**Hand-over note: visit to a university desert research group**

The group maps fog, dust and radiation in a coastal desert where vehicles are not allowed to drive. They want a wind-driven rolling rover: an open cage that the wind rolls over the ground, with their instruments inside. It has no motor. Each group orders one or two, and we expect to build 5 a year.

What they need:
- Size: at most 1.2 m across and 1.5 m long, so that it rides whole in their van.
- Mass: at most 4.5 kg, ready to run. One person carries it.
- Wind: it starts on firm, level ground at 5 m/s. It must stand a 10 m/s wind, taken as 40 N of push.
- Ground: sand, stones, and ledges up to 0.3 m high on to hard ground. A broken running part is changed on site with hand tools and no heat.
- Instruments: camera, microphone, satellite receiver, magnetometer, gamma spectrometer (35 × 35 × 105 mm, 300 g), air, wind and ultraviolet sensors, and a 915 MHz radio. Camera and receiver stay within 30° of upright at 5 m/s, also while rolling. The magnetometer sits at least 250 mm from the battery.
- Power: 7.2 V system, 1.5 W average, 40 hours on a charge.
- Their leads: a charger of 15 to 24 V with a 5.5 × 2.1 mm plug, and a four-way M8 data lead. Both are used without opening anything.
- Environment: air at 0 to 40 °C, hard sun, blown dust, salt fog.

Cost: parts and bought-in work at most €3,500 each, instruments apart. There is no money for tooling.

We have the usual workshop: lathes, mills, saws, welding, sheet-metal and laser cutting, desktop printers, a sewing bench and an electronics bench. Our suppliers cast, mould, forge, extrude, powder-print, anodise, laminate composites and make circuit boards.

# The design

## What the wind gives and the ground takes

At 5 m/s the wind pressure, with a drag coefficient of 1.2, is 0.5 × 1.2 × 5² × 1.2 = 18 Pa. A cage of straight bays rolls over its own corners. With 13 bays and 3.85 kg that takes 37.8 N × tan 13.85° = 9.3 N at the hub. So I need about half a square metre of cloth, and a light rover.

Load cases:
- 40 N on the sail, 20 N at each pivot.
- A 0.3 m ledge, which I estimate at 4 g. Half of 3.85 kg at 4 g is 76 N per pivot; with the wind, 78 N.

## Keeping the camera upright

| Question | Option | At the brief's limits | Result |
|---|---|---|---|
| What catches the wind | Cloth fixed across a 1.2 m cage, instruments fixed to it | 20 N at 5 m/s face-on, almost none a quarter turn later | Camera turns over with every roll: out |
| | Sail hung inside an open cage | 0.58 m², 10.4 N face-on | Taken |
| Cage rods, 26 of 3 mm | Steel | 2.8 kg of rods alone | Too heavy |
| | Glass fibre, about 40 GPa | Sags 135/40 × 60 = 200 mm | Pod drags |
| | Carbon, 135 GPa | 0.55 kg, sags about 60 mm | Taken |
| What ties the hubs | 12 × 1 mm aluminium tube | 110 g, against 6 g for cord | Out |
| | 2 mm cord loop | 6 g | Taken |

Most of the sail stands above the pivots, and the instrument pod hangs 255 mm below them. The sail's net push acts about 100 mm above the hub line, so 5 m/s gives about 1 N m. I estimate the pod's righting moment at up to 5 N m, which means a lean near 12° from the wind, and a few degrees more from the weight of the leaning arch. In gusts the frame leans further and spills wind. That protects the structure, but the camera loses its horizon.

## A cage of sprung rods

Thirteen right-hand and thirteen left-hand rods run from hub to hub and cross at the waist and at both shoulders. The cage is about 1,040 mm across and 1,328 mm long.

**Bays.** Nine bays would need 37.8 N × tan 20° = 13.8 N to start, more than the wind gives. Sixteen would put 32 rod ends in each hub, in beds 7.3 mm wide but only 6.9 mm apart at their inner ends, so the beds would run together. Thirteen fits the hub, with the beds 8.4 mm apart there, but at 9.3 N it still lacks 0.3 N to start.

**Rod diameter.** A 2 mm rod is a fifth as stiff, and would sag by some 300 mm against the 170 mm between pod and waist cords. A 4 mm rod adds 0.43 kg and triples the thrust on the hubs. At 3 mm I estimate up to 710 MPa in the unloaded cage and 1,100 MPa at 2 g, against 1,500 MPa for the rod. At the ledge's 4 g the same rise gives about 1,490 MPa, which leaves no margin. Rods will therefore break now and then; they can be changed on site, but must be resized before release.

**Clips.** Each clip parts between its two rods, and each half is glued to one rod only. A spare rod carries its own half clips and ferrules. Changing it means undoing two hub covers and six clip screws, plus two cords for a left-hand rod. Thirteen waist cords, one per bay, keep the rods from spreading.

## Pivots that must turn freely

Each cage hub turns on two sealed stainless 608 bearings, 18 mm apart, on a stub axle fixed in the frame hub. The wind's 10 N at a radius of about 0.5 m gives 5 N m to roll the cage; I estimate the pivot friction at under 0.05 N m. There is no motor or reducer to size.

A glued-in bearing sleeve would need heat to free it. So the sleeve slides into the cage hub, the hub cover holds it, and a spare goes in with its bearings already pressed. The sprung cage bears on the axle nut with up to 190 N. Two 2 mm cords, to be packed with the spares and like them not in the model yet, are therefore first tied from cage hub to cage hub, over the rims and between the rods, one on each side of the sail. Then cover and nut come off, and a screwdriver in two notches levers the sleeve out.

At the axle's shoulder, 25 mm from the plane of the cage rods, 78 N gives 1,950 N mm. The sprung frame adds an estimated 1,000. On 8 mm that is 2,950 / 50 = 59 MPa. The shoulder's sharp corner can triple this to 177 MPa, too near the 190 MPa or so at which 303 may yield, so the corner must get a radius.

The sprung cage and frame push the hubs apart with an estimated 110 to 190 N. The cord loop takes this, so the cloth need not. Its braid holds 3.5 kN.

## The hanging frame and its sail

Eight 4 mm carbon rods run between the frame hubs: four arch over the sail and four form the keel. Five square frames and eight cross bars space them and carry the sail's ties. The arch leans 20° downwind of the keel's plane. It clears the waist cords by about 50 mm.

The keel rods bow on through the pod, which does not clamp them. They bear on its four frames with 25 to 45 N each, in bores laid at the rods' own slope. One frame is glued to them. The other three slide as the skin grows in the heat.

## A pod that radio passes and dust does not

The pod is 120 mm square. An aluminium skin would screen the radio antenna stuck inside it, so the skin is 1.5 mm ASA, which also stands the sun. Foam at the seams and ends is squeezed by a third.

The tray stands on four rubber mounts. The battery lies at one end and the magnetometer at the other, 279 mm apart face to face. Six cells would give 65 Wh, or 36 hours at the 1.8 W listed for the battery rail, so the pack has eight. They lie in rows of three, two and three, since four abreast leave no room for the saddle's screws. Charge socket, data socket and main switch are in the far end plate. All electrics ride in the pod, so no lead crosses a pivot. Most leads are pressed into combs on the middle frames and end in keyed plugs. The right skin's single lead has a loop that lets the skin come 150 mm off.

## Five a year, no tooling

| Pieces | Material | Process | What it asks of the shape |
|---|---|---|---|
| Hubs, covers, clips, ferrules, caps, frames, bars, saddles, hoods, seam strips, radome, ultraviolet port | PA12 | Powder printing | 0.3 mm glue play; open pockets; sleeve seats bored to size afterwards |
| Pod ends | ASA | Filament printing | Flat outer face on the bed, chamfered rim |
| Pod skins | ASA sheet | Laser cut, bent hot | One thickness, round holes |
| Tray | Aluminium 5052-H32 | Laser cut, bent | Lips along two sides |
| Bearing sleeves, spacers | Aluminium 6061-T6 | Turned | Round |
| Axles | Stainless 303 | Turned, cross-drilled | Relief behind the thread |
| Sail | Coated ripstop | Laser cut, bound | Flat panels |
| Gaskets, pads | Foam | Laser cut | Flat |
| Carrier board | FR4 | Bought to our layout | One board for all plugs |

The clips alone come to 78 halves a rover in four patterns. Moulding 390 halves a year would need four moulds, which the cost aim rules out. Printing also makes the 26 radial seats of each cage hub and the eight slanted ones of each frame hub without extra set-ups.

Bought: rods, bearings, cords, fasteners, battery, sensor modules, sockets and switch.

## Putting it together and opening it again

1. Slide the sleeves into the cage hubs and press in the bearings. Glue and pin the axles into the frame hubs.
2. Fit the tray and its two middle frames, then the battery, the left skin and the end frames. Thread the straight keel rods through the open pod.
3. Thread the square frames on the arch rods, spring all eight frame rods into the hubs and splice the cord loop. Then glue the one pod frame, so that its glue holds no standing moment.
4. Plug the leads, close the right skin, then drive the end screws.
5. Glue on the cross bars, tie in the sail and fit the cage hubs. Spring in the left-hand rods, then the right-hand ones.
6. Screw the clips, knot the cords, and fit covers and caps.

To change the battery, slacken the end screws, take off the right skin, unplug the leads that cross the battery and undo two saddle screws.

## Check against the brief

| Target | Verdict |
|---|---|
| 1.2 m across, 1.5 m long | Met: about 1.04 m and 1.33 m |
| 4.5 kg | Met as drawn: about 3.85 kg. With 4 mm cage rods and shrink sleeves it is 3.85 + 0.43 + 0.2 = 4.48 kg, before a larger cage and sail, so other parts must get lighter |
| Start at 5 m/s | Missed: about 9 N once the sail leans, against 9.3 N |
| 40 N of wind | To be tested, once the axle's corner is rounded; 59 MPa there with the ledge load added, before the notch |
| Sand and stones | Not shown: both resist a start that already fails on firm ground, so the larger sail must be tried on them |
| 0.3 m ledge | Missed: rods may break and the pod can touch the ground |
| Repair on site, no heat | Met for cage rods and bearings, with prepared spares; missed for the glued frame rods |
| Within 30° at 5 m/s | To be tested: about 15° estimated; not held in gusts |
| Instruments and 915 MHz radio | Met: each has its place and its connection; radio range to be tested, and the ultraviolet sensor's part-hidden sky to be agreed with the group |
| Magnetometer 250 mm from battery | Met: 279 mm |
| 7.2 V, 1.5 W, 40 hours | Met with a new pack: the charger fills 65 × 8 / 6 = 87 Wh, and the 0.25 A listed for the battery rail is 1.8 W, so 87 / 1.8 = 48 hours. Cold and an aged pack give less; 40 hours take 72 Wh, which leaves 17 per cent for both. The charge left at 0 °C, and the age at which a pack is changed, are still to be worked out |
| Charger and data leads, pod shut | Met: 15 to 24 V by a 5.5 × 2.1 mm socket, data by a four-way M8. Charging waits while the pack is outside 0 to 40 °C, so the group must charge in the shade |
| Heat, sun, dust, fog | To be tested; 303 pits in salt fog, so the axles must change to 316 first |
| €3,500 | Not costed; served by printing without moulds, stock rods and a single board. Suppliers' prices must be added up before release |

Weak spots:
- Stiffer rods, which the ledges call for, cost mass and hub thrust. From about 2.5 g the cage also leans toward one hub, which the new rods must prevent.
- The sail hides an estimated 39 per cent of the ultraviolet sensor's sky, so its readings count only when the sun is on the open side. The group has yet to say whether that will do; if not, a second sensor is needed.
- The wind probe reads wind relative to the rover.
- Nothing steers it.

## Ledges, splinters, glued rods and axles hold up release

None of this is in the model that follows, and all four points hold up its release:
- **Ledge:** a cage nearer 1.2 m across on thicker rods, sized and drop-tested until no rod breaks and the pod, with its battery, stays off the ground. The sail must grow too: the start lacks 0.3 N as it is, and each 0.2 kg more asks for another 0.5 N.
- **Splinters:** a broken carbon rod can cut whoever lifts the cage. Each cage rod needs a tough shrink sleeve between its clips and on to both hubs, tested by breaking some; on 26 rods of 1.9 m, at an estimated 4 g a metre, that is another 0.2 kg for the larger sail to start.
- **Repair:** clamp screws instead of glue on the frame rods, their grip to be tested.
- **Axles:** 316 instead of 303, with a radius at the shoulder that the bearing's edge still clears.

design.py (build123d, millimetres) builds the pieces and their assembly, and ends with product, the parts list, where each made piece names the folder of its shop programs. Its other words: bodies: what moves as one, the first standing still; joins: how the copies of a body hold; joints: a tree, each at 0 in the pose drawn; holds_by: the pair that keeps a setting, or hand, or load; rolls: how it runs on the floor; cables: drawn only; order: each copy with the way it comes from, and how far; show: about six seconds of the product at work; along: threaded on before the wire is fixed; wobbles: wheels off centre; yearly: how many are made in a year; spec: the ratings, loads, sizes and flows of such a product. Part 1 of 3:

FILE: design.py
"""Wind-driven rolling cage rover: a basket of sprung carbon rods that rolls round a hanging sail and instrument pod."""
import math

from build123d import *


# ---- Cage: thirteen right-hand and thirteen left-hand rods, which cross at the waist and at both shoulders
BAYS = 13
BAY = 360 / BAYS
ROD_D, FRAME_ROD_D, GLUE_PLAY = 3, 4, 0.3
ROD_BORE, FRAME_ROD_BORE = ROD_D + GLUE_PLAY, FRAME_ROD_D + GLUE_PLAY
ROD_LAYER = 2.9  # each rod lies this far over or under the middle of a crossing
WAIST_R, WAIST_SKEW = 515, 15
SHOULDER_R, SHOULDER_Y, SHOULDER_LEAN, SHOULDER_SKEW = 278, 608, 22, 10
HUB_Y = 650  # plane of the rod ends
FLANK_PULL, DISH_PULL = (0.3, 0.44), (0.45, 0.22)  # fullness of the rod's bows
CLIP_L, CLIP_T, CLIP_EDGE = 44, 12, 1.2
WAIST_CLIP_W, WAIST_CLIP_NECK, SHOULDER_CLIP_W = 20, 11, 15
CLIP_GRIP, BELL_D, BELL_L, GLUE_HOLE = 32, 4.1, 8, 2  # each bore opens in a bell mouth at both ends
WAIST_CLIP_SCREW, SHOULDER_CLIP_SCREW, CLIP_SINK_D, CLIP_SINK, CLIP_SCREW_L = (-0.6, 17.5), (5, 0), 4.6, 2, 9.5
PEG_AT, PEG_D, PEG_L, PEG_PLAY = (-4, 14), 3, 3, 0.3
CORD_D, CORD_BORE, CORD_DROP, CORD_SIDE, CORD_TAIL = 1.5, 2.0, 7, 1.8, 22
CORD_BOSS_D, CORD_BOSS_L, CORD_MOUTH_D, KNOT_D, KNOT_SEAT = 6, 14, 2.8, 4, 1.5
AXIS_Z = 514.4  # unloaded, the cage stands on the rods between two waist clips

# ---- Pivots: z runs outward from the plane of the rod ends
HUB_D, HUB_IN, HUB_OUT, HUB_EDGE = 114, -10, 14, 1.5
HUB_BOSS_D, HUB_BOSS_END = 34, -27
HUB_FLOOR, ROD_END_R = 0.5, 35
MOUTH_D, MOUTH_L = 4.5, 3
HUB_POCKETS, HUB_RIB = [((34, 53), 5), ((44, 53), 21)], 2.5  # in the back: radii, depth
COVER_D, COVER_GAP, COVER_SKIN = 81, 0.6, 2.5
COVER_SCREWS, COVER_PCD, COVER_CLOCK = 5, 54, 20
COVER_SINK_D, COVER_SINK_Z, COVER_BOSS_D = 10, 10.5, 14
FERRULE_D, FERRULE_NECK_D, FERRULE_LEAD = 7, 5.2, 0.7  # glued on each rod end; the cover's rim locks its neck
CAP_D, CAP_T = 28, 1.6
CAP_SEAT_D, CAP_PLAY, CAP_WALL, CAP_H = 25, 0.2, 1, 10  # skirt
CAP_BARB, CAP_BARB_L, CAP_SLIT, CAP_ARMS = 0.5, 2, 5, 8
PRY_W, PRY_DEEP, PRY_R = 5, 3, 18  # notch beside each cap for a 4 mm screwdriver
BEARING_BORE, BEARING_D, BEARING_W, BEARING_RING_D = 8, 22, 7, 12.5  # sealed stainless 608-2RS
BEARING_PITCH = 18
SEAT_D, SEAT_END = BEARING_D - 0.015, -BEARING_PITCH - BEARING_W  # N7 for the 608, of which 0.007 is left at 50 C
SLEEVE_D, SLEEVE_THROAT_D, SLEEVE_FLANGE_D, SLEEVE_FLANGE_T, SLEEVE_EDGE = 26, 18, 31, 2, 0.4
SLEEVE_PLAY, SLEEVE_PRY = 0.1, (8, 5, 4.5)  # it slides into the bored hub; two notches reach under its flange
SPACER_L = BEARING_PITCH - BEARING_W
INNER_SPACER, OUTER_SPACER = (8.2, 12), (19, 21.8)  # bore, outside
NUT_WASHER = (8.1, 12, 1)  # keeps the nut off the bearing's seal
AXLE_D, AXLE_SHANK_D, AXLE_ROOT, AXLE_TIP = 7.99, 12, -45, 11.5  # M8 end
AXLE_SOCKET_D = AXLE_SHANK_D + GLUE_PLAY  # the shank is bedded in epoxy and pinned
AXLE_THREAD, AXLE_PITCH, AXLE_RELIEF_D, AXLE_RELIEF = 8, 1.25, 6.4, (-1.5, 0.5)
AXLE_CENTRE = 2  # depth of the 60 degree centre hole
AXLE_LEAD, AXLE_EDGE, SPACER_EDGE = 0.8, 0.3, 0.3
PIN_D, PIN_L, PIN_Z, PIN_WAY_D = 3, 24, -34, 5  # spring pin ISO 8752
FRAME_HUB_D, FRAME_HUB_IN, FRAME_HUB_OUT, FRAME_HUB_WALL = 96, -48, -22, 3
FRAME_HUB_CORE_D, FRAME_HUB_RIB, LABYRINTH = 42, 8, 1.5
FRAME_HUB_FLOOR = HUB_BOSS_END - LABYRINTH
SOCKET_L, SOCKET_FLARE_L, SOCKET_FLARE_D = 26, 4, 5.5
# Where the outer and the inner rods enter a frame hub: (x, y, height), slope. The arch's sockets are steeper than the keel's,
# so that the rods' spring and the stay balance about the pivot
ARCH_SOCKETS = ((30, 615, 37), 75), ((23, 602, 37), 55)
KEEL_SOCKETS = ((30, 610, 37), 57), ((23, 602, 37), 42)
ARCH_PULL, KEEL_PULL = (0.41, 0.3), (0.35, 0.35)  # fullness of their bows
STAY_D, STAY_AT, STAY_HOLE = 2, (12, 34), 2.8  # a loop of cord from hub to hub, this far to windward of the sail and above the hub line
BOLLARD_D, BOLLARD_Z = 10, FRAME_HUB_IN + 5  # in each frame hub, for the stay

# ---- Inner frame and sail
POD_SWING = 5  # the leaning sail and a breeze on it hold the pod out of plumb
RAKE = 20
TRUSS_W, TRUSS_H = 54, 54  # between the rods
BAR_W, BAR_H, BAR_T, BAR_EYE_L, SAIL_SLIT = 64, 8, 6, 10, 3
SAIL_HALF, SAIL_TOP, SAIL_SHOULDER, SAIL_T = 582, 416, 30, 0.3
SAIL_CROWN_ARC, SAIL_FOOT_ARC, SAIL_BEND = 24, 40, 100
SAIL_GAP = 16  # from the sail's edge to the rods that carry it
BINDING_W, BINDING_T = 20, 0.3
EYELET_IN, EYELET_HOLE, EYELET_PUNCH, EYELET_RIM = 10, 4, 4.4, 7.5
TIE_W, TIE_T, TIE_SPAN, TIE_HEAD, TIE_TAIL = 2.5, 1, 6, (5, 4.7, 3.6), 40
CLEW_AT, CLEW_HOLE = 24, 2.4  # the sail is lashed to each frame hub this far above and below the hub line
ARCH_FRAME_AT, ARCH_BAR_AT, KEEL_BAR_AT = (-13.5, -4, 0, 4, 13.5), (-46, -22, 22, 46), (-30, -17, 17, 30)  # slope of the rods there
KEEL_R = 640  # bend of the inner keel rods from the pod to the hubs, which the sail's foot follows

# ---- Pod: its own origin is its middle
POD_DROP, POD_W, POD_CORNER = 255, 120, 6
SKIN_T, SKIN_HALF, SEAM = 1.5, 215, 4
SEAM_STRIP_W, SEAM_STRIP_LIP, SEAM_LEAD, SEAM_TAPE, SEAM_PLAY = 14, 1, 0.5, 3, 0.2  # the right skin's edge squeezes the square foam tape by a third
SEAM_STRIP_TURN = 45  # the strip is built along the diagonal of the printer's bed, where it fits in one length
GASKET_T, GASKET_GAP, END_T = 3, 2, 3  # closed-cell foam, squeezed by a third
END_BOSS_D, END_RIB_W, END_RIB_T, END_RIB_H = 7, 90, 3, 9
END_EDGE = 2  # the ends' rounded rim is a chamfer, since it lies on the printer's bed
UPPER_ROD, LOWER_ROD = (TRUSS_W / 2, 52), (52.5, -38)  # x, z
CRADLE_T, CRADLE_BAR, CRADLE_Y = 10, 11, 95
# The cradle doesn't clamp the sprung keel rods: they bow on through the pod, and bear on each frame with 25 to 45 N. Each bore lies at the slope that its rod takes
UPPER_SLOPES, LOWER_SLOPES = (-1.3, 3.5), (-1.8, 4.5)  # in the middle and the end frames, rising toward the hub
CRADLE_BORES = FRAME_ROD_BORE, 4.6  # a glue line in the middle frames; in the steeper end frames, room to thread the straight rod
CRADLE_GRIP, CRADLE_BELL_D = 4, 5.8  # the bell mouths lead the rod in, and let it rock
END_HOLE = 6  # the ends stay clear of the rods; only their gaskets touch them
GLUE_PORT_SLANT, GLUE_PORT_TURNS = 45, (-20, 55)  # from the rod; of the upper and lower ports from +x, so that all face the pod's open side
COMB, COMB_EYES, COMB_EYE_D, COMB_THROAT = (72, 4, 8), (-32, -20, -8, 8, 20, 32), 3.6, 1.6  # holds the 2 mm leads
CORE_EYES, CORE_THROAT = (0, 14), 1  # two more eyes in it hold the single cores of the switch and the charge socket
END_SCREWS = [(s * x, z) for x, z in ((52, 28), (28, -52)) for s in (-1, 1)]
SKIN_SCREW_X = 12
M3_CLEAR, M4_CLEAR, CLEAR_22, PILOT_22 = 3.4, 4.5, 2.4, 1.8
M3_INSERT, M4_INSERT = (4, 5), (5, 6)  # diameter, length
CAMERA_AT, CAMERA_DIP = (-POD_W / 2, -158, 22), 40
HOOD_D, HOOD_L, HOOD_BORE, HOOD_BASE_D, HOOD_BASE_T, HOOD_SPIGOT_D = 36, 30, 31, 54, 1.5, 50
HOOD_BULKHEAD, LENS_HOLE, WINDOW_D, WINDOW_T = 24, 16, 26, 2
CAMERA_SEAT, CAMERA_HOLES, CAMERA_BOARD_D, LENS_D = 8, 21, 28, 14  # M12 board lens
VENT_AT, VENT_L, VENT_H, VENT_OUT, VENT_WALL = (POD_W / 2, -150, 37), 54, 30, 19, 1.5
VENT_END, VENT_POST_D, VENT_POSTS = 3, 7, (18, 3)  # its end walls; y and z of its screws
LOUVRE_H, LOUVRES = 2, ((7, 4.5), (3, 7.5), (-1, 10.5))  # in both end walls: upper edge inside, length
AIR_Z, AIR_POST_D, AIR_PEG = -5, 5, (2.1, 1.4)  # the air sensor lies on two pegged posts in the hood
AIR_HOLE = 10  # in the skin, for the sensor's socket and its plug
WIND_AT, DATA_AT = (-27, -8), (27, -8)  # in the far end
PROBE_D, PROBE_OUT, PROBE_IN, PROBE_EYE_D, PROBE_EYE_IN = 7, 90, 10, 4.5, 6  # the wind probe reaches out of the pod's wake
GLAND_D, GLAND_AF, GLAND_H, GLAND_TAIL, GLAND_NUT = 12, 15, 21, 7, (18, 5)  # M12 x 1.5 cable gland
GLAND_SEAL, GLAND_SEAL_Z = (PROBE_D - 0.8, 9.8, 12), 5  # bore, outside, length, as the dome nut squeezes it on to the probe
DATA_D, DATA_TAIL, DATA_FLANGE, DATA_NUT = 10, 12, (13, 3), (12, 2.5)  # M8 A-coded panel socket, M10 x 0.75 in the panel
DATA_MATE_D, DATA_CORE_D, DATA_DEEP, DATA_CAP = 8, 5.4, 7, (11, 5)
RADOME_AT, RADOME, RADOME_DRAFT, RADOME_SCREWS = (-33, -147, POD_W / 2), (40, 50, 20), 10, 39
GNSS, LEAD_HOLE = (28, 28, 9), 8
UV_AT, UV_FLANGE_D, UV_FLANGE_T, UV_BARREL_D, UV_BARREL_L = (-40, 150, POD_W / 2), 24, 1.5, 20, 6  # to windward, where no sail is overhead
UV_WINDOW_D, UV_WINDOW_T, UV_BORE = 12, 1, 8
PORT_D, PORT_RING, PORT_RING_GAP, PILOT_DEEP = 6.5, (6, 2), 1.6, 5.5  # O-ring squeezed by a fifth
MODULE, MODULE_HOLES, PCB_T = (20, 16), 15, 1.6  # sensor breakouts
MODULE_SOCKET = (7, 4, 4)  # JST SH, four ways, on the back; its plug stands 2 out of it
SWITCH_AT, JACK_AT, MIC_AT, MIC_PAD, MIC_HOLE = (0, 32), (-27, 32), (27, 32), 4, 2  # in the far end, where their leads clear the battery's saddle
MEMBRANE_D, MEMBRANE_T = 8, 0.3
SWITCH_D, SWITCH_L, SWITCH_TAGS, JACK_D, JACK_L = 12, 16, 4, 8, 13  # M12x1 and M8x1 panel threads
ANTENNA, ANTENNA_AT = (0.4, 80, 20), (0, 25)
MOUNT_D, MOUNT_H, MOUNT_PLATE, MOUNT_STUD, MOUNT_X, MOUNT_Y = 15, 15, 1.5, 10, 30, 82
TRAY_W, TRAY_L, TRAY_T, TRAY_LIP, TRAY_BEND = 86, 400, 1.5, 11, 1.5
BOARD_W, BOARD_L, BOARD_Y, BOARD_CORNER, BOARD_HOLES, BOARD_HOLE_D = 76, 124, 10, 3, (66, 114), 3.2
STANDOFF_L, STANDOFF_AF = 8, 5.5
BATTERY, BATTERY_AT = (56, 70, 51), (0, 150)  # eight 18650 cells, in nested rows of three, two and three
SPECTROMETER, SPECTROMETER_AT = (35, 105, 35), (11, -143)
PAD_T, PAD_GAP, SADDLE_WALL, SADDLE_PLAY, SADDLE_WINDOW = 4, 2.8, 2, 0.4, 18
SADDLE_ROOF, SADDLE_TILT = 3.5, 10  # a saddle is hooked in at this angle
LUG_W, LUG_T, LUG_OUT = 14, 5, 3.5  # the two screwed lugs on its right: width, thickness, from its wall to the screw
HOOK_T, HOOK_TOE, HOOK_RIB = 4, 3, 24  # the two hooks on its left, as wide as the lugs: leg, toe, height of the rib over each
HOOK_SLOT, HOOK_PLAY = (9.5, 15), 0.3  # in the tray; between its left edge and the leg
CLINCH_HOLE, CLINCH_D, CLINCH_H, CLINCH_SHANK = 4.2, 6.3, 1.5, 0.9  # M3 self-clinching nuts in the tray
COMPASS, COMPASS_AT, COMPASS_HOLES = (20, 32), (-26, -180), 25
# Keyed sockets of the carrier board: x, y, series, ways. Each supply has a series of its own; all of series PH have ground and 3.3 V on pins 1 and 2
SOCKETS = {"battery": (-17, 55, "Micro-Fit", 3), "switch": (0, 55, "XH", 2), "charge": (16, 55, "VH", 2), "camera": (-32, -43, "PH", 6), "GNSS": (-32, -28, "PH", 5),
           "compass": (-32, -14, "PH", 4), "antenna": (-32, 16, "U.FL", 1), "microphone": (-32, 44, "PH", 3), "spectrometer": (32, -44, "ZH", 4),
           "air": (32, -31, "PH", 4), "wind": (32, -18, "PH", 4), "UV": (-32, 31, "PH", 4)}
CONTROLLER_AT, CONTROLLER_L = (0, -33), 51  # its USB socket faces the near end

POD_IN = POD_W / 2 - SKIN_T
CRADLE_WINDOW = POD_IN - CRADLE_BAR
EYE_Z = CRADLE_WINDOW - COMB[2] / 2
END_FRAME_Y = SKIN_HALF - CRADLE_T / 2
END_Y = SKIN_HALF + GASKET_GAP
TRAY_Z = -CRADLE_WINDOW + MOUNT_H  # its underside
DECK_Z = TRAY_Z + TRAY_T
BOARD_Z = DECK_Z + STANDOFF_L
AIR_SEAT = PAD_GAP + PCB_T
KEEL_FLAT = END_FRAME_Y - KEEL_R * math.sin(math.radians(UPPER_SLOPES[1]))  # where the arc of the inner keel rods would be level, and its depth there
KEEL_Z = POD_DROP - UPPER_ROD[1] + KEEL_R * (1 - math.cos(math.radians(UPPER_SLOPES[1])))
POD_RODS = ((UPPER_ROD, UPPER_SLOPES), (LOWER_ROD, LOWER_SLOPES))
SKIN_SCREW_Y = (-END_FRAME_Y, -CRADLE_Y, CRADLE_Y, END_FRAME_Y)
LOW = (Align.CENTER, Align.CENTER, Align.MIN)
HIGH = (Align.CENTER, Align.CENTER, Align.MAX)


def sin(a):
    return math.sin(math.radians(a))


def cos(a):
    return math.cos(math.radians(a))


def tan(a):
    return math.tan(math.radians(a))


def barrel(d, z0, z1, mode=Mode.ADD):
    """A cylinder or bore along z, from z0 to z1."""
    with Locations((0, 0, (z0 + z1) / 2)):
        Cylinder(d / 2, abs(z1 - z0), mode=mode)


def mouth_of(part, d):
    """The upper edge of a bore."""
    return part.edges().filter_by(GeomType.CIRCLE).filter_by(lambda e: abs(e.radius - d / 2) < 0.01).sort_by(Axis.Z)[-1]


def turned(*outline):
    """The solid that an outline of (radius, z) sweeps about z."""
    with BuildPart() as part:
        with BuildSketch(Plane.XZ):
            with BuildLine():
                Polyline(*outline, close=True)
            make_face()
        revolve(axis=Axis.Z)
    return part.part


def bow(start, heading, end, arrival, pull=(0.35, 0.35)):
    """The curve that a sprung rod takes between two places where it is held."""
    span = (end - start).length
    return Edge.make_bezier(start, start + heading * span * pull[0], end - arrival * span * pull[1], end)


def strand(path, d):
    with BuildPart() as part:
        with BuildSketch(Plane(path @ 0, z_dir=path % 0)):
            Circle(d / 2)
        sweep(path=path)
    return part.part


# ---------------------------------------------------------------- cage
def shoulder_seat(azimuth):
    """A clip of the far shoulder: y runs along the cage toward the hub, z out of the cage."""
    return Rot(0, azimuth, 0) * Pos(0, SHOULDER_Y, SHOULDER_R) * Rot(SHOULDER_LEAN - 90, 0, 0)


def crossing(seat, hand, skew):
    """Where a rod enters and leaves a clip, and its heading."""
    ends = [(seat * Pos(0, 0, hand * ROD_LAYER) * Rot(0, 0, -hand * skew) * Pos(0, s * (CLIP_L / 2 + 2), 0)).position for s in (-1, 1)]
    return *ends, (ends[1] - ends[0]).normalized()


def cage_rod_path(hand):
    waist_in, waist_out, waist_way = crossing(Pos(0, 0, WAIST_R), hand, WAIST_SKEW)
    clip_in, clip_out, clip_way = crossing(shoulder_seat(hand * BAY / 2), hand, SHOULDER_SKEW)
    spoke = Vector(sin(hand * BAY * 3 / 4), 0, cos(BAY * 3 / 4))
    mouth, tip = (Vector(0, HUB_Y, 0) + spoke * r for r in (HUB_D / 2, ROD_END_R))
    half = [bow(waist_out, waist_way, clip_in, clip_way, FLANK_PULL), Edge.make_line(clip_in, clip_out),
            bow(clip_out, clip_way, mouth, -spoke, DISH_PULL), Edge.make_line(mouth, tip)]
    return Wire([*(e.rotate(Axis.Z, 180) for e in half[::-1]), Edge.make_line(waist_in, waist_out), *half])


def make_right_cage_rod():
    return strand(cage_rod_path(1), ROD_D)


def make_left_cage_rod():
    return strand(cage_rod_path(-1), ROD_D)


def both_ways(x, y):
    return [(x, y), (-x, -y)]


def bell_bore(d=ROD_BORE, grip_l=CLIP_GRIP, bell_d=BELL_D, bell_l=BELL_L):
    """The bore of a clip or a cradle frame, along z. Its bell mouths keep all edges off the bent rod."""
    r, grip, end = d / 2, grip_l / 2, grip_l / 2 + bell_l
    with BuildPart() as bore:
        with BuildSketch(Plane.XZ):
            with BuildLine():
                Line((r, -grip), (r, grip))
                for s in (-1, 1):
                    TangentArc((r, s * grip), (bell_d / 2, s * end), tangent=(0, s))
                Polyline((bell_d / 2, end), (0, end), (0, -end), (bell_d / 2, -end))
            make_face()
        revolve(axis=Axis.Z)
    return bore.part


def waist_clip_plan():
    with BuildSketch() as plan:
        w, n, l = WAIST_CLIP_W / 2, WAIST_CLIP_NECK / 2, CLIP_L / 2
        Polygon((w, -l), (n, 0), (w, l), (-w, l), (-n, 0), (-w, -l), align=None)
        fillet(plan.vertices().filter_by_position(Axis.Y, -1, 1), CLIP_L / 2)
        fillet(plan.vertices().filter_by(lambda v: abs(v.Y) > l - 1), CLIP_EDGE * 1.5)
    return plan.sketch


def shoulder_clip_plan():
    with BuildSketch() as plan:
        RectangleRounded(SHOULDER_CLIP_W, CLIP_L, CLIP_EDGE * 1.5)
    return plan.sketch


def cord_way(s):
    """The line of the cord that leaves a waist clip toward s x; z runs along it."""
    return Pos(0, s * CORD_SIDE, -CORD_DROP) * Rot(0, s * (90 + BAY / 2), 0)


def clip_half(plan, skew, screw_at, hand, cords=()):
    """A clip parts between its two rods. Each half is glued on its own rod, the outer on the right-hand one; two pegs and two screws join them."""
    face = hand * CLIP_T / 2
    with BuildPart() as half:
        extrude(plan, amount=CLIP_T / 2, dir=(0, 0, hand))
        fillet(half.edges().filter_by_position(Axis.Z, face - 0.01, face + 0.01), CLIP_EDGE)
        if cords:
            end, bore, mouth = CORD_BOSS_L / 2, CORD_BORE / 2, CORD_MOUTH_D / 2
            with Locations(*cords):
                Cylinder(CORD_BOSS_D / 2, CORD_BOSS_L)
            with Locations(*cords):
                add(turned((0, -end), (mouth, -end), (bore, 1 - end), (bore, end - 1), (mouth, end), (0, end)), mode=Mode.SUBTRACT)
        with Locations(Pos(0, 0, hand * ROD_LAYER) * Rot(0, 0, -hand * skew) * Rot(90, 0, 0)):
            add(bell_bore(), mode=Mode.SUBTRACT)
        barrel(GLUE_HOLE, 0, hand * ROD_LAYER, Mode.SUBTRACT)
        with Locations(*both_ways(*PEG_AT)):
            if hand > 0:
                barrel(PEG_D + PEG_PLAY, 0, PEG_L + PEG_PLAY, Mode.SUBTRACT)
            else:
                add(turned((0, 0), (PEG_D / 2, 0), (PEG_D / 2, PEG_L - 0.5), (PEG_D / 2 - 0.5, PEG_L), (0, PEG_L)))
        with Locations(*both_ways(*screw_at)):
            barrel(CLEAR_22 if hand > 0 else PILOT_22, 0, face, Mode.SUBTRACT)
        if hand > 0:
            with BuildSketch(Plane.XY.offset(face)):  # the heads lie below the tread, in slots that shed the sand
                for x, y in both_ways(*screw_at):
                    SlotCenterPoint((1.5 * x, 1.5 * y), (x, y), CLIP_SINK_D)
            extrude(amount=-CLIP_SINK, mode=Mode.SUBTRACT)
    return half.part


def make_waist_clip():
    return clip_half(waist_clip_plan(), WAIST_SKEW, WAIST_CLIP_SCREW, 1)


def make_waist_clip_base():
    return clip_half(waist_clip_plan(), WAIST_SKEW, WAIST_CLIP_SCREW, -1, [cord_way(s) for s in (-1, 1)])


def make_shoulder_clip():
    return clip_half(shoulder_clip_plan(), SHOULDER_SKEW, SHOULDER_CLIP_SCREW, 1)


def make_shoulder_clip_base():
    return clip_half(shoulder_clip_plan(), SHOULDER_SKEW, SHOULDER_CLIP_SCREW, -1)


CORD_ENDS = [(Rot(0, k * BAY, 0) * Pos(0, 0, WAIST_R) * cord_way(s)).position for k, s in ((0, 1), (1, -1))]


def make_waist_cord():
    """Each bay has a cord of its own, with a stopper knot behind both clips, so that no bay can spread."""
    knot = (CORD_ENDS[1] - CORD_ENDS[0]).length / 2 + CORD_BOSS_L / 2 + KNOT_SEAT
    with BuildPart() as cord:
        Cylinder(CORD_D / 2, 2 * (knot + CORD_TAIL))
        with Locations((0, 0, -knot), (0, 0, knot)):  # figure-of-eight knots, set with a drop of glue
            Sphere(KNOT_D / 2)
    return cord.part


# ---------------------------------------------------------------- pivots
SPOKES = [Rot(0, 0, (k + 0.5) * BAY / 2) * Rot(0, 90, 0) for k in range(2 * BAYS)]


def cover_screws():
    return PolarLocations(COVER_PCD / 2, COVER_SCREWS, COVER_CLOCK)


def make_ferrule():
    """z is the distance from the hub line."""
    r, neck, head, shoulder = FERRULE_D / 2, FERRULE_NECK_D / 2, COVER_D / 2 - COVER_SKIN - GLUE_PLAY, COVER_D / 2 + GLUE_PLAY
    return turned((ROD_BORE / 2, ROD_END_R), (r - FERRULE_LEAD, ROD_END_R), (r, ROD_END_R + FERRULE_LEAD), (r, head), (neck, head), (neck, shoulder), (r, shoulder),
                  (r, HUB_D / 2), (MOUTH_D / 2, HUB_D / 2), (ROD_BORE / 2, HUB_D / 2 - MOUTH_L))


def make_cage_hub():
    with BuildPart() as hub:
        barrel(HUB_D, HUB_IN, HUB_OUT)
        fillet(hub.edges().filter_by(GeomType.CIRCLE), HUB_EDGE)
        barrel(HUB_BOSS_D, HUB_BOSS_END, HUB_IN)
        barrel(COVER_D + 2 * COVER_GAP, HUB_FLOOR, HUB_OUT, Mode.SUBTRACT)
        barrel(SLEEVE_D + SLEEVE_PLAY, HUB_BOSS_END, HUB_FLOOR, Mode.SUBTRACT)
        barrel(SLEEVE_FLANGE_D + 2 * GLUE_PLAY, HUB_FLOOR - SLEEVE_FLANGE_T, HUB_FLOOR, Mode.SUBTRACT)
        chamfer(mouth_of(hub, SLEEVE_D + SLEEVE_PLAY), 0.5)
        chamfer(mouth_of(hub, COVER_D + 2 * COVER_GAP), 0.5)
        with Locations(*[(s * (SLEEVE_D / 2 + 3), 0, HUB_FLOOR) for s in (-1, 1)]):  # a screwdriver levers the sleeve out here
            Box(*SLEEVE_PRY, align=HIGH, mode=Mode.SUBTRACT)
        for radii, depth in HUB_POCKETS:
            with BuildSketch(Plane.XY.offset(HUB_IN)):  # a rib stands between each two rods
                Circle(radii[1])
                Circle(radii[0], mode=Mode.SUBTRACT)
                with PolarLocations(HUB_D / 3, 2 * BAYS):
                    Rectangle(HUB_D / 3, HUB_RIB, mode=Mode.SUBTRACT)
            extrude(amount=depth, mode=Mode.SUBTRACT)
        bed, rim = (FERRULE_D + GLUE_PLAY) / 2, HUB_D / 2
        with Locations(*SPOKES):  # the ferrules are pushed in through the rim
            add(turned((0, ROD_END_R), (bed, ROD_END_R), (bed, rim - FERRULE_LEAD), (bed + 2 * FERRULE_LEAD, rim + FERRULE_LEAD), (0, rim + FERRULE_LEAD)), mode=Mode.SUBTRACT)
        with cover_screws():
            barrel(M4_INSERT[0], HUB_FLOOR - M4_INSERT[1], HUB_FLOOR, Mode.SUBTRACT)
            barrel(M4_CLEAR, HUB_FLOOR - M4_INSERT[1] - 2, HUB_FLOOR, Mode.SUBTRACT)
    return hub.part


def make_bearing_sleeve():
    """Slides into the sintered hub, where the cover holds it; its flange takes the cage's thrust."""
    r, flange, seat, throat, under = SLEEVE_D / 2, SLEEVE_FLANGE_D / 2, SEAT_D / 2, SLEEVE_THROAT_D / 2, HUB_FLOOR - SLEEVE_FLANGE_T
    return turned((throat, HUB_BOSS_END), (r - SLEEVE_EDGE, HUB_BOSS_END), (r, HUB_BOSS_END + SLEEVE_EDGE), (r, under), (flange, under), (flange, HUB_FLOOR),
                  (seat + SLEEVE_EDGE, HUB_FLOOR), (seat, HUB_FLOOR - SLEEVE_EDGE), (seat, SEAT_END), (throat, SEAT_END))


def cap_seat():
    """The room that an orange cap takes below z = 0: its recess, a lead-in, the groove in which its barbs catch, and toward +x the notch to pry it out."""
    rim, seat, core = CAP_D / 2 + CAP_PLAY, CAP_SEAT_D / 2, CAP_SEAT_D / 2 - CAP_WALL - CAP_BARB - 2 * CAP_PLAY
    groove, catch, floor = seat + CAP_BARB + CAP_PLAY, CAP_BARB_L - CAP_H + CAP_BARB + CAP_PLAY, -CAP_H - 0.5
    with BuildPart() as room:
        add(turned((0, 0), (rim, 0), (rim, -CAP_T), (seat + CAP_BARB, -CAP_T), (seat, -CAP_T - CAP_BARB), (seat, catch), (groove, catch),
                   (groove, floor), (core, floor), (core, -CAP_T), (0, -CAP_T)))
        with Locations(((seat - CAP_WALL + PRY_R) / 2, 0, 0)):
            Box(PRY_R - seat + CAP_WALL, PRY_W, PRY_DEEP, align=HIGH)
    return room.part


def make_hub_cover():
    with BuildPart() as cover:
        barrel(COVER_D, HUB_FLOOR, HUB_OUT)
        chamfer(cover.edges().filter_by(GeomType.CIRCLE), 0.5)
        with BuildSketch(Plane.XY.offset(HUB_FLOOR)):  # hollow between the screw bosses
            Circle(COVER_D / 2 - COVER_SKIN)
            Circle(CAP_D / 2 + COVER_SKIN, mode=Mode.SUBTRACT)
            with cover_screws():
                Circle(COVER_BOSS_D / 2, mode=Mode.SUBTRACT)
            with PolarLocations(PRY_R, 1, COVER_CLOCK):  # a rib behind the pry notch
                Rectangle(COVER_BOSS_D, PRY_W + 2 * COVER_SKIN, mode=Mode.SUBTRACT)
        extrude(amount=HUB_OUT - COVER_SKIN - HUB_FLOOR, mode=Mode.SUBTRACT)
        with Locations(*SPOKES):  # its rim straddles the neck of each ferrule, which also clocks it
            barrel(FERRULE_NECK_D + GLUE_PLAY, ROD_END_R, HUB_D / 2, Mode.SUBTRACT)
        barrel(SEAT_D - 0.4, 0.05, HUB_FLOOR)  # spigot that retains the outer ring
        barrel(OUTER_SPACER[0], 0, HUB_OUT, Mode.SUBTRACT)
        barrel(CAP_SEAT_D, HUB_OUT - CAP_H - 0.5, HUB_OUT, Mode.SUBTRACT)
        with Locations(Pos(0, 0, HUB_OUT) * Rot(0, 0, COVER_CLOCK)):
            add(cap_seat(), mode=Mode.SUBTRACT)
        with cover_screws():
            barrel(M4_CLEAR, 0, HUB_OUT, Mode.SUBTRACT)
            barrel(COVER_SINK_D, COVER_SINK_Z, HUB_OUT, Mode.SUBTRACT)
    return cover.part


def tube(bore, outside, length, edge=0.0):
    with BuildPart() as part:
        barrel(outside, 0, length)
        barrel(bore, 0, length, Mode.SUBTRACT)
        if edge:
            chamfer(part.edges().filter_by(GeomType.CIRCLE).filter_by(lambda e: e.radius > outside / 2 - 0.01), edge)
    return part.part


def make_centre_cap():
    """The backs of its barbs slope at 45 degrees, so that a screwdriver in the notch of its seat levers it out."""
    skirt, barb, catch = CAP_SEAT_D / 2 - CAP_PLAY, CAP_SEAT_D / 2 + CAP_BARB, CAP_BARB_L - CAP_H
    with BuildPart() as cap:
        add(turned((0, 0), (CAP_D / 2, 0), (CAP_D / 2, -CAP_T), (skirt, -CAP_T), (skirt, catch + barb - skirt), (barb, catch), (barb, catch - 0.4),
                   (skirt - CAP_PLAY, -CAP_H), (skirt - CAP_WALL, -CAP_H), (skirt - CAP_WALL, -CAP_T), (0, -CAP_T)))
        chamfer(cap.edges().group_by(Axis.Z)[-1], 0.4)
        with BuildSketch(Plane.XY.offset(-CAP_T)):  # slits leave springy arms
            with PolarLocations(skirt, CAP_ARMS):
                Rectangle(4 * CAP_WALL, CAP_SLIT)
        extrude(amount=-CAP_H, mode=Mode.SUBTRACT)
    return cap.part


def make_inner_spacer():
    return tube(*INNER_SPACER, SPACER_L, SPACER_EDGE)


def make_outer_spacer():
    return tube(*OUTER_SPACER, SPACER_L, SPACER_EDGE)


def make_axle():
    shank, seat, crest, relief = AXLE_SHANK_D / 2, AXLE_D / 2, AXLE_THREAD / 2, AXLE_RELIEF_D / 2
    with BuildPart() as axle:
        add(turned((0, AXLE_ROOT), (shank - AXLE_LEAD, AXLE_ROOT), (shank, AXLE_ROOT + AXLE_LEAD), (shank, SEAT_END - AXLE_EDGE), (shank - AXLE_EDGE, SEAT_END),
                   (seat, SEAT_END), (seat, AXLE_RELIEF[0]), (relief, AXLE_RELIEF[0]), (relief, AXLE_RELIEF[1]), (crest, AXLE_RELIEF[1]),
                   (crest, AXLE_TIP - AXLE_LEAD), (crest - AXLE_LEAD, AXLE_TIP), (AXLE_CENTRE * sin(30) / cos(30), AXLE_TIP), (0, AXLE_TIP - AXLE_CENTRE)))
        with Locations(Pos(0, 0, PIN_Z) * Rot(0, 90, 0)):
            Cylinder(PIN_D / 2, 2 * AXLE_SHANK_D, mode=Mode.SUBTRACT)
    return axle.part


def rod_way(slope):
    """The heading of a frame rod that runs toward the far hub, for an arch that stands along +z."""
    return Vector(0, cos(slope), -sin(slope))


def rod_entry(mouth, slope):
    """Mouth, heading and tip of such a rod in the hub."""
    way = rod_way(slope)
    return Vector(mouth), way, Vector(mouth) + way * SOCKET_L


def make_frame_hub():
    """The near one. x lies midway between arch and keel; in each of these two arms, x runs away from the hub line."""
    arch, keel = (Rot(0, 0, s * (90 - RAKE / 2)) for s in (1, -1))
    outer, inner = (mouth[0] for mouth, _ in ARCH_SOCKETS)
    with BuildPart() as hub:
        barrel(FRAME_HUB_D, FRAME_HUB_IN, FRAME_HUB_OUT)
        fillet(hub.edges().filter_by(GeomType.CIRCLE), HUB_EDGE)
        with BuildSketch(Plane.XY.offset(FRAME_HUB_OUT)):  # hollow between the ribs that take the rods
            Circle(FRAME_HUB_D / 2 - FRAME_HUB_WALL)
            Circle(FRAME_HUB_CORE_D / 2, mode=Mode.SUBTRACT)
            with Locations(*[arm * Pos(FRAME_HUB_D / 4, side * (outer + inner) / 2) for arm in (arch, keel) for side in (-1, 1)]):
                Rectangle(FRAME_HUB_D / 2, outer - inner + FRAME_HUB_RIB, mode=Mode.SUBTRACT)
        extrude(amount=FRAME_HUB_IN + FRAME_HUB_WALL - FRAME_HUB_OUT, mode=Mode.SUBTRACT)
        with Locations(arch * Pos(STAY_AT[1], 0, BOLLARD_Z) * Rot(90, 0, 0)):  # the stay's bollard spans from rib to rib
            Cylinder(BOLLARD_D / 2 - 0.05, 2 * inner)
        with Locations(*[arch * Pos(STAY_AT[1] + s * (BOLLARD_D + STAY_D) / 2, STAY_AT[0]) for s in (-1, 1)]):
            barrel(STAY_HOLE, FRAME_HUB_IN, FRAME_HUB_IN + FRAME_HUB_WALL, Mode.SUBTRACT)
        barrel(HUB_BOSS_D + 2 * LABYRINTH, FRAME_HUB_FLOOR, FRAME_HUB_OUT, Mode.SUBTRACT)  # dust labyrinth round the bearing boss
        barrel(AXLE_SOCKET_D, AXLE_ROOT, FRAME_HUB_FLOOR, Mode.SUBTRACT)
        chamfer(mouth_of(hub, AXLE_SOCKET_D), 0.5)
        barrel(AXLE_D, FRAME_HUB_IN, AXLE_ROOT, Mode.SUBTRACT)  # vents the epoxy
        with Locations(Pos(0, 0, FRAME_HUB_IN) * Rot(0, 180, 0)):
            add(cap_seat(), mode=Mode.SUBTRACT)
        with Locations(Pos(0, 0, PIN_Z) * Rot(0, 90, 0)):
            barrel(PIN_D, -PIN_L / 2, PIN_L / 2, Mode.SUBTRACT)
            for s in (-1, 1):
                barrel(PIN_WAY_D, s * PIN_L / 2, s * FRAME_HUB_D / 2, Mode.SUBTRACT)
        bore, flare = FRAME_ROD_BORE / 2, SOCKET_FLARE_D / 2
        socket = turned((0, 0), (bore, 0), (bore, SOCKET_L - SOCKET_FLARE_L), (flare, SOCKET_L + SOCKET_FLARE_L), (flare, 2 * SOCKET_L), (0, 2 * SOCKET_L))
        for arm, sockets in ((arch, ARCH_SOCKETS), (keel, KEEL_SOCKETS)):
            for mouth, slope in sockets:
                tip = rod_entry(mouth, slope)[2]
                with Locations(*[arm * Pos(tip.Z, side * tip.X, tip.Y - HUB_Y) * Rot(0, 180 - slope, 0) for side in (-1, 1)]):
                    add(socket, mode=Mode.SUBTRACT)
        with Locations(*[arm * Pos(CLEW_AT, side * TIE_SPAN / 2) for arm in (arch, keel) for side in (-1, 1)]):
            barrel(CLEW_HOLE, FRAME_HUB_IN, FRAME_HUB_IN + FRAME_HUB_WALL, Mode.SUBTRACT)
    return hub.part


def make_far_frame_hub():
    with BuildPart() as hub:
        add(make_frame_hub())
        mirror(about=Plane.XZ, mode=Mode.REPLACE)
    return hub.part


def make_stay():
    """Holds the hubs together against the spring of cage and frame, 110 to 190 N, which the sail so needn't bear."""
    # Without its splice
    with BuildSketch(Plane.YZ) as loop:
        SlotCenterToCenter(2 * (HUB_Y + BOLLARD_Z), BOLLARD_D + STAY_D)
    return strand(loop.sketch.wire(), STAY_D)


# ---------------------------------------------------------------- inner frame and sail
def crown_radii():
    """The sail's head is a flat arc with a tighter one at each side."""
    s, c, rise = sin(SAIL_CROWN_ARC), cos(SAIL_CROWN_ARC), SAIL_TOP - SAIL_SHOULDER
    flat = (SAIL_HALF * c - rise * (1 - s)) / (s * c - (1 - c) * (1 - s))
    return flat, (rise - flat * (1 - c)) / c


def head(slope, out=0.0):
    """(y, height) on the sail's head where it has this slope, out mm outside its edge."""
    flat, tight = crown_radii()
    a, knee = abs(slope), min(abs(slope), SAIL_CROWN_ARC)
    return (math.copysign((flat - tight) * sin(knee) + (tight + out) * sin(a), slope),
            SAIL_TOP - flat + (flat - tight) * cos(knee) + (tight + out) * cos(a))


def foot(slope, out=0.0):
    """(y, depth) on the sail's foot likewise; the foot is straight over the pod."""
    flat = KEEL_R - SAIL_GAP
    tight = (SAIL_HALF - KEEL_FLAT - flat * sin(SAIL_FOOT_ARC)) / (1 - sin(SAIL_FOOT_ARC))
    a, knee = abs(slope), min(abs(slope), SAIL_FOOT_ARC)
    return (math.copysign(KEEL_FLAT + (flat - tight) * sin(knee) + (tight + out) * sin(a), slope),
            KEEL_Z - KEEL_R + (flat - tight) * cos(knee) + (tight + out) * cos(a))


def station(edge, slope, out=SAIL_GAP):
    """A place on the head or foot: y along the rods, z away from the sail."""
    return Pos(0, *edge(slope, out)) * Rot(-slope, 0, 0)


def along_sail(x, edge, out, slopes):
    """The arcs in which a rod follows the sail through these slopes."""
    on = lambda a: Vector(x, *edge(a, out))
    return [Edge.make_three_point_arc(on(a), on((a + b) / 2), on(b)) for a, b in zip(slopes, slopes[1:])]


def through_pod(rod, slopes):
    """A keel rod from its middle to the end frame: it humps between the middle frames, and dips in the end bay."""
    x, depth = rod[0], POD_DROP - rod[1]
    marks = [(Vector(x, 0, depth + CRADLE_Y / 2 * tan(slopes[0])), rod_way(0)), *[(Vector(x, y, depth), rod_way(a)) for y, a in zip((CRADLE_Y, END_FRAME_Y), slopes)]]
    return [bow(*a, *b, (1 / 3, 1 / 3)) for a, b in zip(marks, marks[1:])]


def frame_rod_path(held, mouth, slope, pull):
    """A rod that is held along these edges, and then bows into each hub. Its middle lies on +z."""
    entry, way, tip = rod_entry(mouth, slope)
    half = [*held, bow(held[-1] @ 1, held[-1] % 1, entry - way * 4, way, pull), Edge.make_line(entry - way * 4, tip)]
    return Wire([*(e.mirror(Plane.XZ) for e in half[::-1]), *half])


def outer_arch_path():
    return frame_rod_path(along_sail(TRUSS_W / 2, head, SAIL_GAP, (0, SAIL_CROWN_ARC, ARCH_BAR_AT[-1] + 1)), *ARCH_SOCKETS[0], ARCH_PULL)


def inner_arch_path():
    return frame_rod_path(along_sail(TRUSS_W / 2, head, SAIL_GAP - TRUSS_H, (0, ARCH_FRAME_AT[-1] + 1)), *ARCH_SOCKETS[1], ARCH_PULL)


def inner_keel_path():
    held = through_pod(UPPER_ROD, UPPER_SLOPES) + along_sail(UPPER_ROD[0], foot, SAIL_GAP, (UPPER_SLOPES[1], KEEL_BAR_AT[-1] + 1))
    return frame_rod_path(held, *KEEL_SOCKETS[1], KEEL_PULL)


def outer_keel_path():
    return frame_rod_path(through_pod(LOWER_ROD, LOWER_SLOPES), *KEEL_SOCKETS[0], KEEL_PULL)


def make_outer_arch_rod():
    return strand(outer_arch_path(), FRAME_ROD_D)


def make_inner_arch_rod():
    return strand(inner_arch_path(), FRAME_ROD_D)


def make_inner_keel_rod():
    return strand(inner_keel_path(), FRAME_ROD_D)


def make_outer_keel_rod():
    return strand(outer_keel_path(), FRAME_ROD_D)


def tie_slots():
    with Locations(*[(s * (TIE_SPAN + TIE_T + 0.6) / 2, 0, 0) for s in (-1, 1)]):
        Box(TIE_T + 0.8, TIE_W + 0.7, BAR_H, mode=Mode.SUBTRACT)


def make_cross_bar():
    with BuildPart() as bar:
        with BuildSketch(Plane.XZ):
            SlotOverall(BAR_W, BAR_H)
        extrude(amount=BAR_T / 2, both=True)
        with Locations(*[Pos(s * TRUSS_W / 2, 0, 0) * Rot(90, 0, 0) for s in (-1, 1)]):
            Cylinder(BAR_H / 2 - 0.2, BAR_EYE_L)
            Cylinder(FRAME_ROD_BORE / 2, BAR_EYE_L, mode=Mode.SUBTRACT)
        with GridLocations(TRUSS_W, 0, 2, 1):  # open toward the sail, whose tie pulls the bar on to the rods
            Box(FRAME_ROD_BORE - 0.1, BAR_EYE_L, BAR_H, align=HIGH, mode=Mode.SUBTRACT)
        tie_slots()
    return bar.part


def make_arch_frame():
    with BuildPart() as frame:
        with BuildSketch(Plane.XZ):
            with Locations((0, -TRUSS_H / 2)):
                RectangleRounded(BAR_W, TRUSS_H + BAR_H, BAR_H / 2)
                RectangleRounded(BAR_W - 2 * BAR_H, TRUSS_H - BAR_H, BAR_H / 2, mode=Mode.SUBTRACT)
            with Locations((0, -TRUSS_H)):  # the sail passes through
                Rectangle(SAIL_SLIT, 2 * BAR_H, mode=Mode.SUBTRACT)
        extrude(amount=BAR_T / 2, both=True)
        with Locations(*[Pos(s * TRUSS_W / 2, 0, z) * Rot(90, 0, 0) for s in (-1, 1) for z in (0, -TRUSS_H)]):
            Cylinder(FRAME_ROD_BORE / 2, BAR_T, mode=Mode.SUBTRACT)
        tie_slots()
    return frame.part


SAIL_KNEE = SAIL_BEND * sin(RAKE / 2) / cos(RAKE / 2)  # from the hub line to each end of the sail's bend
SAIL_PANELS = ((head, SAIL_CROWN_ARC, ARCH_FRAME_AT + ARCH_BAR_AT), (foot, SAIL_FOOT_ARC, KEEL_BAR_AT))


def eyelet_holes(edge, slopes):
    return [edge(a, -EYELET_IN) for a in slopes] + [(s * (SAIL_HALF - EYELET_IN), CLEW_AT) for s in (-1, 1)]


def sail_panel(edge, knee, out):
    """The flat of the sail above or below its bend."""
    with BuildSketch() as panel:
        with BuildLine():
            for s in (-1, 1):
                for a, b in ((0, knee), (knee, 90)):
                    ThreePointArc(*[(s * edge(k, out)[0], edge(k, out)[1]) for k in (a, (a + b) / 2, b)])
                Line((s * (SAIL_HALF + out), edge(90, out)[1]), (s * (SAIL_HALF + out), SAIL_KNEE))
            Line((-SAIL_HALF - out, SAIL_KNEE), (SAIL_HALF + out, SAIL_KNEE))
            y, z = edge(0, out)
            if y:
                Line((-y, z), (y, z))
        make_face()
    return panel.sketch


def cloth(out, thickness):
    """Both panels and the bend between them, with the holes of the eyelets."""
    with BuildPart() as part:
        for (edge, knee, eyelets), turn in zip(SAIL_PANELS, (RAKE, 180)):
            with BuildSketch(Plane(Rot(0, turn, 0) * Plane.YZ.location)):
                add(sail_panel(edge, knee, out))
                if out >= 0:
                    with Locations(*eyelet_holes(edge, eyelets)):
                        Circle(EYELET_PUNCH / 2, mode=Mode.SUBTRACT)
            extrude(amount=thickness / 2, both=True)
        with BuildSketch(Plane.XY.offset(-SAIL_KNEE)):
            Rectangle(thickness, 2 * (SAIL_HALF + out))
        revolve(axis=Axis((SAIL_BEND, 0, -SAIL_KNEE), (0, 1, 0)), revolution_arc=RAKE)
    return part.part


def make_sail():
    return cloth(0, SAIL_T)


def make_sail_binding():
    """Tape folded over the sail's edge, all round."""
    with BuildPart() as tape:
        add(cloth(BINDING_T, SAIL_T + 2 * BINDING_T))
        add(cloth(-BINDING_W, 10 * SAIL_T), mode=Mode.SUBTRACT)
        add(make_sail(), mode=Mode.SUBTRACT)
    return max(tape.solids(), key=lambda s: s.volume)


def make_eyelet():
    grip, hole, punch, rim = SAIL_T / 2 + BINDING_T, EYELET_HOLE / 2, EYELET_PUNCH / 2, EYELET_RIM / 2
    side = [(punch, grip), (rim, grip), (rim - 0.6, grip + 0.7), (hole + 0.5, grip + 0.7), (hole, grip + 0.2)]
    return turned(*side, *[(r, -z) for r, z in side[::-1]])


def make_sail_tie():
    low = -SAIL_GAP - EYELET_IN + math.sqrt(EYELET_HOLE ** 2 - TIE_W ** 2) / 2
    with BuildPart() as tie:
        with BuildSketch(Plane.XZ):
            with Locations((0, (BAR_H / 2 + low) / 2)):
                RectangleRounded(TIE_SPAN + 2 * TIE_T, BAR_H / 2 - low + 2 * TIE_T, TIE_T + 0.1)
                RectangleRounded(TIE_SPAN, BAR_H / 2 - low, 0.1, mode=Mode.SUBTRACT)
        extrude(amount=TIE_W / 2, both=True)
        with BuildSketch(Plane.XY.offset(BAR_H / 2)):
            RectangleRounded(*TIE_HEAD[:2], 1)
        extrude(amount=TIE_HEAD[2])
        with Locations((0, 0, BAR_H / 2 + TIE_HEAD[2] / 2 + TIE_T / 2)):  # its tail is left on
            Box(TIE_TAIL, TIE_W, TIE_T, align=(Align.MIN, Align.CENTER, Align.CENTER))
    return tie.part


def make_clew_lashing():
    """From the eyelet at its origin through the wall of the frame hub. It only stretches the sail, by hand."""
    # One turn without its knot
    near, far = (EYELET_HOLE - CORD_D) / 2, HUB_Y + FRAME_HUB_IN + FRAME_HUB_WALL + CORD_D / 2 - SAIL_HALF + EYELET_IN
    with BuildLine() as loop:
        FilletPolyline(*[(s * TIE_SPAN / 2, y) for s, y in ((-1, near), (1, near), (1, far), (-1, far))], radius=1, close=True)
    return strand(loop.wire(), CORD_D)


# ---------------------------------------------------------------- pod
def along_y(*places):
    """Places (x, z) in the pod's section, each with its z along +y."""
    return Locations(*[Pos(x, 0, z) * Rot(-90, 0, 0) for x, z in places])


def insert_seat(size, run_out=1.5):
    """The hole for a heat-set insert, down from z = 0."""
    barrel(size[0], -size[1], 0, Mode.SUBTRACT)
    barrel(size[0] - 0.6, -size[1] - run_out, 0, Mode.SUBTRACT)


GLUE_PORTS = [Pos(s * x, 0, z) * Rot(0, 90 - turn, 0) * Rot(90 - GLUE_PORT_SLANT, 0, 0) for ((x, z), _), turn in zip(POD_RODS, GLUE_PORT_TURNS) for s in (-1, 1)]

def rod_holes(y):
    """(x, z) of the four keel rods where they leave the pod, this far from its middle."""
    return [(s * x, z + (y - END_FRAME_Y) * tan(slopes[1])) for (x, z), slopes in POD_RODS for s in (-1, 1)]


def cradle_frame(at_end):
    """y runs toward the nearer hub."""
    with BuildPart() as frame:
        with BuildSketch(Plane.XZ):
            RectangleRounded(2 * POD_IN, 2 * POD_IN, POD_CORNER - SKIN_T + 0.5)
            RectangleRounded(2 * CRADLE_WINDOW, 2 * CRADLE_WINDOW, POD_CORNER - SKIN_T, mode=Mode.SUBTRACT)
            with Locations((0, POD_IN), (0, -POD_IN)):  # room for the seam strips
                Rectangle(SEAM_STRIP_W + 2 * SEAM_PLAY, SEAM_TAPE - SKIN_T + 2 * SEAM_STRIP_LIP + 3 * SEAM_PLAY, mode=Mode.SUBTRACT)
        extrude(amount=CRADLE_T / 2, both=True)
        with Locations(*[Pos(s * x, 0, z) * Rot(slopes[at_end] - 90, 0, 0) for (x, z), slopes in POD_RODS for s in (-1, 1)]):
            add(bell_bore(CRADLE_BORES[at_end], CRADLE_GRIP, CRADLE_BELL_D, (CRADLE_T - CRADLE_GRIP) / 2 + 0.3), mode=Mode.SUBTRACT)
        with Locations(*[Rot(0, a, 0) * Pos(s * SKIN_SCREW_X, 0, POD_IN) for a in (0, 180) for s in (-1, 1)]):
            insert_seat(M3_INSERT)
        if at_end:
            with along_y(*END_SCREWS), Locations((0, 0, CRADLE_T / 2)):
                insert_seat(M3_INSERT)
        else:  # a glue port to each bore, feet for the tray's rubber mounts, and a comb that the leads are pressed into
            with Locations(*GLUE_PORTS):
                barrel(GLUE_HOLE, 0, CRADLE_T, Mode.SUBTRACT)
            with BuildSketch(Plane.XY.offset(-CRADLE_WINDOW)):
                with Locations(*[(s * MOUNT_X, (MOUNT_Y - CRADLE_Y) / 2 - MOUNT_D / 4) for s in (-1, 1)]):
                    RectangleRounded(MOUNT_D, CRADLE_Y - MOUNT_Y + MOUNT_D / 2, 3)
            extrude(amount=-MOUNT_STUD)
            with Locations(*[(s * MOUNT_X, MOUNT_Y - CRADLE_Y, -CRADLE_WINDOW) for s in (-1, 1)]):
                insert_seat(M4_INSERT, MOUNT_STUD - M4_INSERT[1])
            with Locations((0, 0, EYE_Z)):
                Box(*COMB)
            for eyes, throat in ((COMB_EYES, COMB_THROAT), (CORE_EYES, CORE_THROAT)):
                with Locations(*[(x, 0, EYE_Z) for x in eyes]):
                    Cylinder(COMB_EYE_D / 2, COMB[1], rotation=(90, 0, 0), mode=Mode.SUBTRACT)
                    Box(throat, *COMB[1:], align=HIGH, mode=Mode.SUBTRACT)
    return frame.part


def make_end_frame():
    return cradle_frame(True)


def make_middle_frame():
    return cradle_frame(False)


SKIN_SCREWS = [(SKIN_SCREW_X, y) for y in SKIN_SCREW_Y]
RADOME_HOLES = [(0, s * RADOME_SCREWS / 2) for s in (-1, 1)]
VENT_SCREWS = [(s * VENT_POSTS[0], VENT_POSTS[1]) for s in (-1, 1)]
# Round holes of each half of the skin: (x, y, diameter) in the roof, (y, z, diameter) in the wall
ROOF_HOLES = {-1: [(*RADOME_AT[:2], LEAD_HOLE), *[(RADOME_AT[0], RADOME_AT[1] + y, M3_CLEAR) for _, y in RADOME_HOLES], (*UV_AT[:2], UV_BARREL_D + 0.4)], 1: []}
WALL_HOLES = {-1: [(*CAMERA_AT[1:], HOOD_SPIGOT_D + 0.4)],
              1: [(VENT_AT[1], VENT_AT[2] + AIR_Z, AIR_HOLE), *[(VENT_AT[1] + y, VENT_AT[2] + z, M3_CLEAR) for y, z in VENT_SCREWS]]}


def skin(side):
    with BuildPart() as part:
        with BuildSketch(Plane.XZ):
            RectangleRounded(POD_W, POD_W, POD_CORNER)
            RectangleRounded(2 * POD_IN, 2 * POD_IN, POD_CORNER - SKIN_T, mode=Mode.SUBTRACT)
            with Locations((side * (POD_W + SEAM) / 2, 0)):
                Rectangle(POD_W, 2 * POD_W, mode=Mode.INTERSECT)
        extrude(amount=SKIN_HALF, both=True)
        with Locations(*[(side * x, y, 0) for x, y in SKIN_SCREWS]):
            Cylinder(M3_CLEAR / 2, 2 * POD_W, mode=Mode.SUBTRACT)
        for x, y, d in ROOF_HOLES[side]:
            with Locations((x, y, POD_IN)):
                Cylinder(d / 2, 3 * SKIN_T, mode=Mode.SUBTRACT)
        with BuildSketch(Plane.YZ.offset(side * POD_IN)):
            for y, z, d in WALL_HOLES[side]:
                with Locations((y, z)):
                    Circle(d / 2)
        extrude(amount=side * SKIN_T, mode=Mode.SUBTRACT)
    return part.part


def make_left_skin():
    return skin(-1)


def make_right_skin():
    return skin(1)


def make_seam_strip():
    """A stiff H, as long as the pod, so that the seam has no joint. The left skin is glued in its narrow slot; the wide one holds the foam tape, and leads the right skin's edge on to it."""
    w, narrow, wide, lead = SEAM_STRIP_W / 2, (SKIN_T + GLUE_PLAY) / 2, (SEAM_TAPE + SEAM_PLAY) / 2, SEAM_LEAD
    side = [(-SEAM / 2, narrow), (lead - w, narrow), (-w, narrow + lead / 2), (-w, narrow + SEAM_STRIP_LIP + lead / 2), (-SEAM / 2, wide + SEAM_STRIP_LIP),
            (w, wide + SEAM_STRIP_LIP), (w, wide + lead / 2), (w - lead, wide), (0, wide)]
    with BuildPart() as strip:
        with BuildSketch(Plane.XZ.rotated((0, 0, SEAM_STRIP_TURN))):
            Polygon(*[(x, -z) for x, z in side], *side[::-1], align=None)
        extrude(amount=SKIN_HALF, both=True)
    return strip.part


def make_seam_tape():
    with BuildPart() as tape:
        Box(SEAM_TAPE, 2 * SKIN_HALF, SEAM_TAPE, align=(Align.MIN, Align.CENTER, Align.CENTER))
    return tape.part


def make_end_gasket():
    """It grips the keel rods. A spare is slit with a knife from its edge to each rod's hole."""
    with BuildPart() as gasket:
        with BuildSketch():
            RectangleRounded(POD_W, POD_W, POD_CORNER)
            RectangleRounded(END_RIB_W + 1, END_RIB_W + 1, POD_CORNER + 0.5, mode=Mode.SUBTRACT)
            for places, d in ((rod_holes(END_Y), FRAME_ROD_D - 1), (END_SCREWS, END_BOSS_D + 0.4)):
                with Locations(*places):
                    Circle(d / 2, mode=Mode.SUBTRACT)
        extrude(amount=GASKET_T)
    return gasket.part


def module_pilots(z):
    """The blind pilots of a sensor's two screws, up from its seat."""
    with GridLocations(MODULE_HOLES, 0, 2, 1):
        barrel(PILOT_22, z, z + PILOT_DEEP, Mode.SUBTRACT)


def sealed_port(z0, z1):
    """A sensor's port, with the recess of the O-ring that its board presses on."""
    barrel(PORT_D, z0, z1, Mode.SUBTRACT)
    barrel(PORT_RING[0] + 2 * PORT_RING[1] + 0.2, z0, z0 + PORT_RING_GAP, Mode.SUBTRACT)
    module_pilots(z0)


def pod_end(fitted):
    """z runs outward and y upward."""
    with BuildPart() as end:
        with BuildSketch():
            RectangleRounded(POD_W, POD_W, POD_CORNER)
        extrude(amount=END_T)
        chamfer(end.edges().group_by(Axis.Z)[-1], END_EDGE)
        with BuildSketch():  # a rib keeps the end flat on its gasket
            RectangleRounded(END_RIB_W, END_RIB_W, POD_CORNER)
            RectangleRounded(END_RIB_W - 2 * END_RIB_T, END_RIB_W - 2 * END_RIB_T, POD_CORNER - END_RIB_T, mode=Mode.SUBTRACT)
        extrude(amount=-END_RIB_H)
        with Locations(*END_SCREWS):  # the screws clamp through these bosses, which set the squeeze
            barrel(END_BOSS_D, -GASKET_GAP, 0)
        for places, d in ((rod_holes(END_Y + END_T), END_HOLE), (END_SCREWS, M3_CLEAR)):
            with Locations(*places):
                barrel(d, -GASKET_GAP, END_T, Mode.SUBTRACT)
        if fitted:
            with Locations(MIC_AT):
                Box(*MODULE, MIC_PAD, align=HIGH)
                sealed_port(-MIC_PAD, END_T / 2)
                barrel(MIC_HOLE, 0, END_T, Mode.SUBTRACT)
            for at, d in ((SWITCH_AT, SWITCH_D), (JACK_AT, JACK_D), (WIND_AT, GLAND_D), (DATA_AT, DATA_D)):
                with Locations(at):
                    barrel(d + 0.3, 0, END_T, Mode.SUBTRACT)
    return end.part


def make_plain_end():
    return pod_end(False)


def make_switch_end():
    return pod_end(True)


LENS_AXIS = Plane((0, 0, 0), x_dir=(0, 1, 0), z_dir=(-cos(CAMERA_DIP), 0, -sin(CAMERA_DIP))).location
